Our laboratories run DNA amplification in thermal cyclers and throw the sample tray away after each run. We need our own 96-well half-skirted PCR plate with 0.2 ml wells.

1. Volume is 2,000,000 plates a year. Aim for under €0.50 each, marked and bagged.
2. Wells stand 8 × 12 on 9 mm centres, centred within the standard 127.76 × 85.48 mm footprint.
3. The cycler block has a tapered pocket for each well: 6.0 mm across at the block's top face, 17° included, 11.5 mm deep. Wells must bear on the pocket sides, not the bottom. The top face runs on under the plate's edge; everything except the wells stays at least 1 mm above it.
4. Each well holds 200 µl under a closed cap. Pipetting programs expect the well floor 20.2 ± 0.1 mm below the mouth.
5. A 50 µl sample follows the block's temperature with a time constant of 8 s or less.
6. Users close wells with sealing film or eight-cap strips. Cap plugs enter 2.5 mm. They need a 5.46 ± 0.10 mm bore at the top of their seat, with at most 0.1 mm of taper below it. Pressing takes up to 30 N a cap.
7. The heated lid presses with up to 300 N over all wells at 100 °C.
8. Plates are spun at up to 2,000 × g in a carrier with the same pockets as the block.
9. Use is from -20 to 100 °C, plus one empty autoclave run at 121 °C and a wipe with 70% ethanol. Nothing may leach into samples.
10. Hands and grippers hold the plate by its sides, which must be at least 6 mm high.
11. It must seat one way round only. The instrument's key stands 5 mm above the block's top face and has a 45° face 12 mm diagonally outward from the centre of well A12.
12. Row letters and column numbers must be readable.

## Design

## What loads one well

The lid gives each well 300 / 96 = 3.1 N, hot. A cap gives one well 30 N at room temperature, so the cap sets the strength of the wall. In the spin, a corner well carries its 0.2 g of sample and about 0.48 g of surrounding plate: 0.68 g × 2,000 × 9.81 m/s² = 13 N.

Heat pulls the other way. It wants the thinnest wall that can be moulded and can still take the cap.

## One piece or two materials

| Option | For | Against |
|---|---|---|
| One polypropylene moulding | One shot, no joints, clean | Deck is less stiff, and can warp |
| Polycarbonate frame with polypropylene wells | Stiff and flat | Second material, second shot and a costlier tool |
| Thermoformed sheet | Cheap tool | Each 81 mm² cell must stretch to about 360 mm², so walls thin unevenly and the cap bore is not controlled |

The €0.50 aim decides for the single moulding. Polypropylene takes the autoclave run empty and resists ethanol. Polystyrene softens near 100 °C. I use a virgin medical grade, natural and translucent, so the user can see the liquid.

## A cone that seats on its sides

The outside of each well copies the pocket: 17° included, 6.0 mm across at 11 mm above the tip. The tip is rounded and hangs 0.5 mm above the pocket floor. A cone 0.1 mm undersize sinks 0.05 / tan 8.5° = 0.33 mm, so it still seats on its flank.

The cone wall is 0.25 mm. A 50 µl sample wets about 53 mm² of flank. With 0.2 W/mK for the plastic, the wall alone gives 0.209 J/K / (0.2 / 0.00025 × 53 × 10⁻⁶ W/K) = 4.9 s. A 0.43 mm wall would give over 8 s and use up the whole allowance.

Under a 30 N cap, the 4.2 mm² section at the top of the thin cone sees 7 MPa along the wall. The wedge action spreads 30 N over 20.7 mm² of projected flank, or 1.45 MPa. Round the wall that gives 1.45 × 2.83 / 0.25 = 16 MPa, against a yield of about 30 MPa at room temperature. The lid's 3.1 N gives under 2 MPa by the same sum.

## The mouth: film and caps

Above the cone, a barrel with a 0.43 mm wall runs up to the deck. Its bore is 5.46 mm at the top of the cap seat and 5.39 mm where the plug ends, from 1° of draft a side. A 0.5 mm deep lead-in opens the mouth to 5.82 mm to guide plugs and tips.

Film could seal on a flat deck, but the applicator's force would spread over about 7,400 mm². I raise a rim 0.5 mm high round each mouth. The 96 lands are 0.54 mm wide and total about 1,050 mm², so the same push presses about seven times harder. Rims are about 7 mm across, which leaves channels about 2 mm wide between neighbours. Each rim stands nearly over its barrel, so the lid's force runs down into the cone and hardly bends the deck.

## Deck and skirt above the block

The deck is 1 mm thick. The skirt reaches 7.6 mm down from the deck's top and ends 1.6 mm above the block. With its two long walls, the cross-section between wells has a second moment of area of about 219 mm⁴, before the lip is added, against 7 mm⁴ for the bare deck. A lip 0.4 mm out and 1.4 mm high thickens the free edge.

The outline is 124.4 × 84.0 mm over the lip. An 8 mm bevel at A12 passes 10.7 mm from that well's centre and clears the key. Turned round, an uncut corner reaches 15.8 mm and fouls it. The deck keeps flat margins of about 7.8 mm beside the short edges and 5.6 mm beside the long ones for the coordinates.

## Filling 96 thin cones alike

One central gate would send melt almost 59 mm across the deck to the corner wells before it turned down. Near wells would fill first. A gate at each tip serves every well alike, but needs 96 hot tips and must feed the thick deck through the thin cones.

I put 24 hot tips on the deck, one amid every four wells. Every well centre is 6.4 mm from its gate. Melt then runs from the 1 mm deck into the 0.43 mm barrel and the 0.25 mm cone, towards the thinner wall until it reaches the 0.5 mm floor at the tip. Each gate leaves a pip 0.2 mm high, 0.3 mm below the sealing plane.

| Piece | Material | Process | What it asks of the shape |
|---|---|---|---|
| Plate | PP medical | Injection moulding, single-cavity hot-runner tool | Straight pull, no undercuts; 1° draft on bores and barrels, 2° on the skirt; one wall thickness for deck and skirt |
| Coordinates | Black ink | Pad printing after surface treatment | Flat margins, ink kept out of the wells |

Chamfers of 0.2 mm ease the roots of barrels and rims. Between four barrels the deck's underside has room for a flat 6 mm circle, where ejectors can push.

At 6,000 press hours a year, one cavity has 10.8 s a shot. The thickest wall, 1.4 mm at the lip, needs about 4 s to cool, so one cavity looks enough.

## From press to bag

There are no bought parts and nothing to join. Film and caps are the user's. The order is:

1. Mould the plate, strip it off the well pins and eject it.
2. Let it cool flat.
3. Test every well for pinholes.
4. Locate by the cut corner, treat, print and cure.
5. Stack and bag.

## Check against the brief

| Need | Verdict |
|---|---|
| 1. Volume and cost | Cycle to be tested: at 18 s, one cavity would need 10,000 hours and a second tool. Not costed; one material, one shot, no runner waste and 19 g of plastic serve the aim, but tool, press time, well test, print and bag must be priced against the €0.50 before release |
| 2. Grid and footprint | Met: 9 mm grid, centred, 124.4 × 84.0 mm. Spread in shrinkage to be tested |
| 3. Seating | Met: tip 0.5 mm clear, skirt 1.6 mm above the block |
| 4. Volume | Met: 346 µl to the brim, about 287 µl under a 2.5 mm plug |
| 4. Floor depth | Nominal met: 20.7 mm overall less the 0.5 mm floor is 20.2 mm, the middle of the range. A 0.4 mm floor would put it at 20.3 mm, on the upper limit, with nothing left for moulding spread. Spread to be tested: depths measured on the first shots must stay within the 0.1 mm either way |
| 5. Heat | To be tested: the wall takes 4.9 s of the 8 s; contact and liquid add to it |
| 6. Caps and film | Nominal bore met: 5.46 mm with 0.07 mm of taper, where 0.1 mm is allowed. Its spread must be gauged on the first shots against the 0.10 mm either way. 16 MPa under a cap is within yield. Sealing, and inward buckling of the thin cone, to be tested |
| 7. Lid | Stress is low if wells share the load: under 2 MPa. Creep and buckling of the cones at 100 °C to be tested |
| 8. Spin | To be tested: the overhanging deck and skirt bend the short edges to about 11 MPa, and more beside the barrels |
| 9. Environment | Material suits 121 °C empty and ethanol. Extracts, and knocks at -20 °C where polypropylene turns brittle, to be tested |
| 10. Sides | Height met: 7.6 mm overall, but only about 5.5 mm of it is flat face above the lip. Open: the buyer must say whether the grippers need 6 mm of flat face; if so, the lip must come down from 1.4 to 0.8 mm |
| 11. One way round | Met: 1.2 mm clear of the key, or blocked |
| 12. Coordinates | Room provided; print to be tested |

Three weak spots come with these choices. Gates on top put their pips near the film, so a stringy break could lift it; first shots must show every pip below the rims. Filling 0.25 mm cones needs a short-shot series on the real tool. The 8.5° half-angle is shallow enough for cones to cling to the block after heating, so lift-out force needs a test.

design.py (build123d, millimetres) builds the pieces and their assembly, and ends with product, the parts list, where each made piece names the folder of its shop programs. Its other words: bodies: what moves as one, the first standing still; order: each copy with the way it comes from, and how far; carries: the load of its use; yearly: how many are made in a year; spec: the ratings, loads, sizes and flows of such a product.

FILE: design.py
"""96-well half-skirt PCR plate, 0.2 ml: one moulding of natural polypropylene."""
from math import cos, radians, sin, tan

from build123d import *


# The 96-well grid, standard "pitch 9": rows A to H along +x, columns 1 to 12 along +y
ROWS, COLUMNS, PITCH = 8, 12, 9

# Deck and half skirt
WIDTH, LENGTH, HEIGHT = 84, 124.4, 20.7  # over the lip, and from tip to rim
SKIRT_HEIGHT, SKIRT_DRAFT = 7.6, 2  # its foot stays clear of the block that the cones sit in
LIP_OUT, LIP_HEIGHT = 0.4, 1.4
CUT_CORNER = 8  # keys the plate at A12
CORNER_R, EDGE_R = 1.5, 0.5
WALL = 1  # of deck and skirt
INSIDE_CORNER_R = 0.6  # of the skirt
ROOT_R = 0.25  # at the roots of skirt and lip

# Outside of a well, standard "tube 0.2": it seats in the block of a thermal cycler
CONE_ANGLE = 17  # included
SHOULDER_D, CONE_LENGTH = 6, 11  # the cone bears in its pocket before the tip does
BARREL_DRAFT = 1
RIM_D, RIM_HEIGHT, RIM_DRAFT = 7, 0.5, 5  # the land that film seals on
ROOT_CHAMFER = 0.2  # where barrel and rim meet the deck

# Inside of a well
BORE_D, BORE_DRAFT = 5.46, 1  # seat for the plugs of standard 0.2 ml cap strips
LEAD_IN, LEAD_ANGLE = 0.5, 20
CONE_WALL = 0.25  # thin, to pass heat
FLOOR = 0.5  # puts it 20.2 below the mouth, where pipetting programs expect it

# Hot-tip gates, one amid every four wells, so that all wells fill alike
GATE_PITCH, GATE_ROWS, GATE_COLUMNS = 2 * PITCH, ROWS // 2, COLUMNS // 2  # on the deck, not under it
GATE_D, PIP_HEIGHT, PIP_DRAFT = 0.6, 0.2, 30  # each breaks off at a pip, below the rims' sealing plane

DECK_TOP = HEIGHT - RIM_HEIGHT
DECK_UNDER = DECK_TOP - WALL
SKIRT_FOOT = DECK_TOP - SKIRT_HEIGHT
MOUTH_D = BORE_D + 2 * LEAD_IN * tan(radians(LEAD_ANGLE))
HALF_CONE = radians(CONE_ANGLE / 2)
APEX = CONE_LENGTH - SHOULDER_D / 2 / tan(HALF_CONE)  # where the outer cone would come to a point


def slope(degrees):
    return tan(radians(degrees))


def outline(inset, corner_r=CORNER_R):
    """The plate's plan, so far inside the edge of the lip."""
    with BuildSketch() as plan:
        Rectangle(WIDTH, LENGTH)
        chamfer(plan.vertices().group_by(Axis.X)[0].sort_by(Axis.Y)[-1], CUT_CORNER)
        if inset:
            offset(amount=-inset, kind=Kind.INTERSECTION)
        fillet(plan.vertices(), corner_r)
    return plan.sketch


def round_tip(apex, z):
    """Draws the arc that rounds a cone off at height z, and gives the point where it meets the flank."""
    radius = (z - apex) / (1 / sin(HALF_CONE) - 1)
    flank = (radius * cos(HALF_CONE), z + radius * (1 - sin(HALF_CONE)))
    RadiusArc((0, z), flank, -radius)
    return flank


def well_body():
    """One well, still solid: tip, cone, barrel, its root in the deck, and the sealing rim."""
    root = (SHOULDER_D / 2 + (DECK_UNDER - CONE_LENGTH) * slope(BARREL_DRAFT), DECK_UNDER)
    rim_root, rim_top = (RIM_D / 2, DECK_TOP), (RIM_D / 2 - RIM_HEIGHT * slope(RIM_DRAFT), HEIGHT)
    in_deck = (RIM_D + WALL) / 2
    with BuildPart() as body:
        with BuildSketch(Plane.XZ) as section:
            with BuildLine():
                Polyline(round_tip(APEX, 0), (SHOULDER_D / 2, CONE_LENGTH), root,
                         (in_deck, DECK_UNDER), (in_deck, DECK_TOP), rim_root, rim_top, (0, HEIGHT), (0, 0))
            make_face()
            chamfer([section.vertices().sort_by_distance(corner)[0] for corner in (root, rim_root)], ROOT_CHAMFER)
        revolve(axis=Axis.Z)
    return body.part


def well_bore():
    """The room for the sample: round floor, cone, cap seat and lead-in."""
    apex = APEX + CONE_WALL / sin(HALF_CONE)
    seat_z = HEIGHT - LEAD_IN
    rise = (BORE_D / 2 - (seat_z - apex) * slope(BORE_DRAFT)) / (tan(HALF_CONE) - slope(BORE_DRAFT))
    knee = (rise * tan(HALF_CONE), apex + rise)  # where the cone runs into the barrel
    with BuildPart() as bore:
        with BuildSketch(Plane.XZ):
            with BuildLine():
                Polyline(round_tip(apex, FLOOR), knee, (BORE_D / 2, seat_z),
                         (MOUTH_D / 2, HEIGHT), (0, HEIGHT), (0, FLOOR))
            make_face()
        revolve(axis=Axis.Z)
    return bore.part


def make_plate():
    foot, body, bore = Plane.XY.offset(SKIRT_FOOT), well_body(), well_bore()
    with BuildPart() as plate:
        # Skirt and deck
        with BuildSketch(foot):
            add(outline(LIP_OUT))
        extrude(amount=SKIRT_HEIGHT, taper=SKIRT_DRAFT)
        fillet(plate.edges().group_by(Axis.Z)[-1], EDGE_R)
        # Lip round the skirt's foot
        with BuildSketch(foot):
            add(outline(0))
        extrude(amount=LIP_HEIGHT, taper=SKIRT_DRAFT)
        ledge = plate.faces().filter_by(Plane.XY).sort_by(Axis.Z)[-2]
        fillet(ledge.inner_wires()[0].edges(), ROOT_R)
        # Open underside
        with BuildSketch(foot):
            add(outline(LIP_OUT + WALL, INSIDE_CORNER_R))
        extrude(amount=SKIRT_HEIGHT - WALL, taper=SKIRT_DRAFT, mode=Mode.SUBTRACT)
        ceiling = plate.faces().filter_by(Plane.XY).sort_by(Axis.Z)[-2]
        fillet(ceiling.edges(), ROOT_R)
        # Wells
        with GridLocations(PITCH, PITCH, ROWS, COLUMNS):
            add(body)
            add(bore, mode=Mode.SUBTRACT)
        # Gate pips
        with BuildSketch(Plane.XY.offset(DECK_TOP)), GridLocations(GATE_PITCH, GATE_PITCH, GATE_ROWS, GATE_COLUMNS):
            Circle(GATE_D / 2 + PIP_HEIGHT * slope(PIP_DRAFT))
        extrude(amount=PIP_HEIGHT, taper=PIP_DRAFT)
    return plate.part


if __name__ == "__main__":
    assembly = Compound(children=[
        Location((0, 0, 0)) * make_plate(),  # Plate-1
    ])

GRAMS = 19
WEIGHT = round(GRAMS * 0.0098, 2)  # newtons
LID_NEWTONS = 300
PLUG_LENGTH = 2.5  # of a strip's cap
SKIRT_SIDE = [WIDTH / 2 - LIP_OUT - SKIRT_HEIGHT / 2 * slope(SKIRT_DRAFT), 0, SKIRT_FOOT + SKIRT_HEIGHT / 2]
LAND_R = (MOUTH_D + RIM_D) / 4  # the middle of a rim's land
A1_X, A1_Y = -(ROWS - 1) * PITCH / 2, -(COLUMNS - 1) * PITCH / 2
A1_BORE = [A1_X - BORE_D / 2, A1_Y, HEIGHT - LEAD_IN]
A1_RIM = [A1_X - LAND_R, A1_Y, HEIGHT]
MIDDLE_RIM = [PITCH / 2 - LAND_R, PITCH / 2, HEIGHT]
LOWERING = [[0, -WEIGHT], [CONE_LENGTH - 0.5, -WEIGHT]]


def act(name, mate, by, curve, source="estimated from usual values", **hands):
    """One thing that a user does; curve: mm of travel against newtons."""
    return {"act": name, "mate": mate, "from": 0, "to": curve[-1][0], **hands, "by": by, "curve": curve, "source": source}


def move_plate(name, mate, *rest):
    """The hand takes the plate by its skirt; the mate stands still."""
    return act(name, mate, *rest, grip="Plate-1", at=SKIRT_SIDE)


def move_mate(name, mate, at, *rest):
    """The hand moves the mate, which meets the plate at that point; the plate is held down in its rack or block."""
    return act(name, mate, *rest, hold="Plate-1", at=at)


product = {
    "name": "96-well half-skirt PCR plate, 0.2 ml",
    "yearly": 2000000,
    # The black row letters and column numbers are pad printed, and left off here
    "pieces": {"Plate": {"folder": "plate", "material": "PP medical", "finish": "translucent white plastic"}},
    "bodies": {"plate": ["Plate-1"]},
    "order": [{"put": ["Plate-1"]}],
    # The lid's force is shared by all 96 rims, with every cone seated in the cycler's block
    "carries": [{"on": ["Plate-1"], "newtons": LID_NEWTONS}],
    "spec": {
        "size": [LENGTH, WIDTH, HEIGHT], "grams": GRAMS,
        "mates": [["Plate-1", "tube 0.2"], ["Plate-1", "pitch 9"]],
        "wetted": ["Plate-1"], "meets": ["water", "ethanol", "autoclave"],
        "range_c": [-20, 121],  # 100 in use; 121 only once, unloaded, in the autoclave
        "rcf": 2000,  # in a carrier that supports the wells
        "acts": [
            move_plate("lift", "bench", ["weight"], [[0, 0], [0.5, WEIGHT], [30, WEIGHT]], "worked"),
            move_plate("set in rack", "tube 0.2 hole", ["weight", "cones landing in the rack's holes"],
                       [*LOWERING, [CONE_LENGTH, 1]]),
            move_mate("pipette into well", "pipette tip", A1_BORE, ["the tip touching the well's wall"],
                      [[0, 0], [17, 0], [18, 0.2]]),
            # Film and caps are alternatives; a cap's curve is for one cap of the strip
            move_mate("press film on", "sealing film", MIDDLE_RIM, ["adhesive"], [[0, 0], [0.05, 5], [0.1, 25]]),
            move_mate("strip cap on", "0.2 ml cap strip", A1_BORE, ["the cap's plug stretching the bore"],
                      [[0, 0], [LEAD_IN, 20], [1.5, 16], [2.3, 18], [PLUG_LENGTH, 30]]),
            move_plate("plate in nest", "tube 0.2 hole", ["cones seating in the cycler's block"],
                       [*LOWERING, [CONE_LENGTH, 4]]),
            move_mate("heated lid clamp", "heated lid", MIDDLE_RIM, ["the lid's springs"],
                      [[0, 0], [0.2, 60], [1, LID_NEWTONS]]),
            move_plate("pull out of block", "tube 0.2 hole", ["weight", "cones clinging to the block after heat"],
                       [[0, 0], [0.3, 5], [1, WEIGHT], [20, WEIGHT]]),
            move_mate("seal peel", "sealing film", A1_RIM, ["adhesive"], [[0, 0], [5, 12], [15, 9], [115, 9], [125, 0]]),
            move_mate("strip cap off", "0.2 ml cap strip", A1_BORE, ["the cap's plug rubbing in the bore"],
                      [[0, 0], [0.2, 16], [PLUG_LENGTH - LEAD_IN, 10], [PLUG_LENGTH, 0]]),
        ],
    },
}
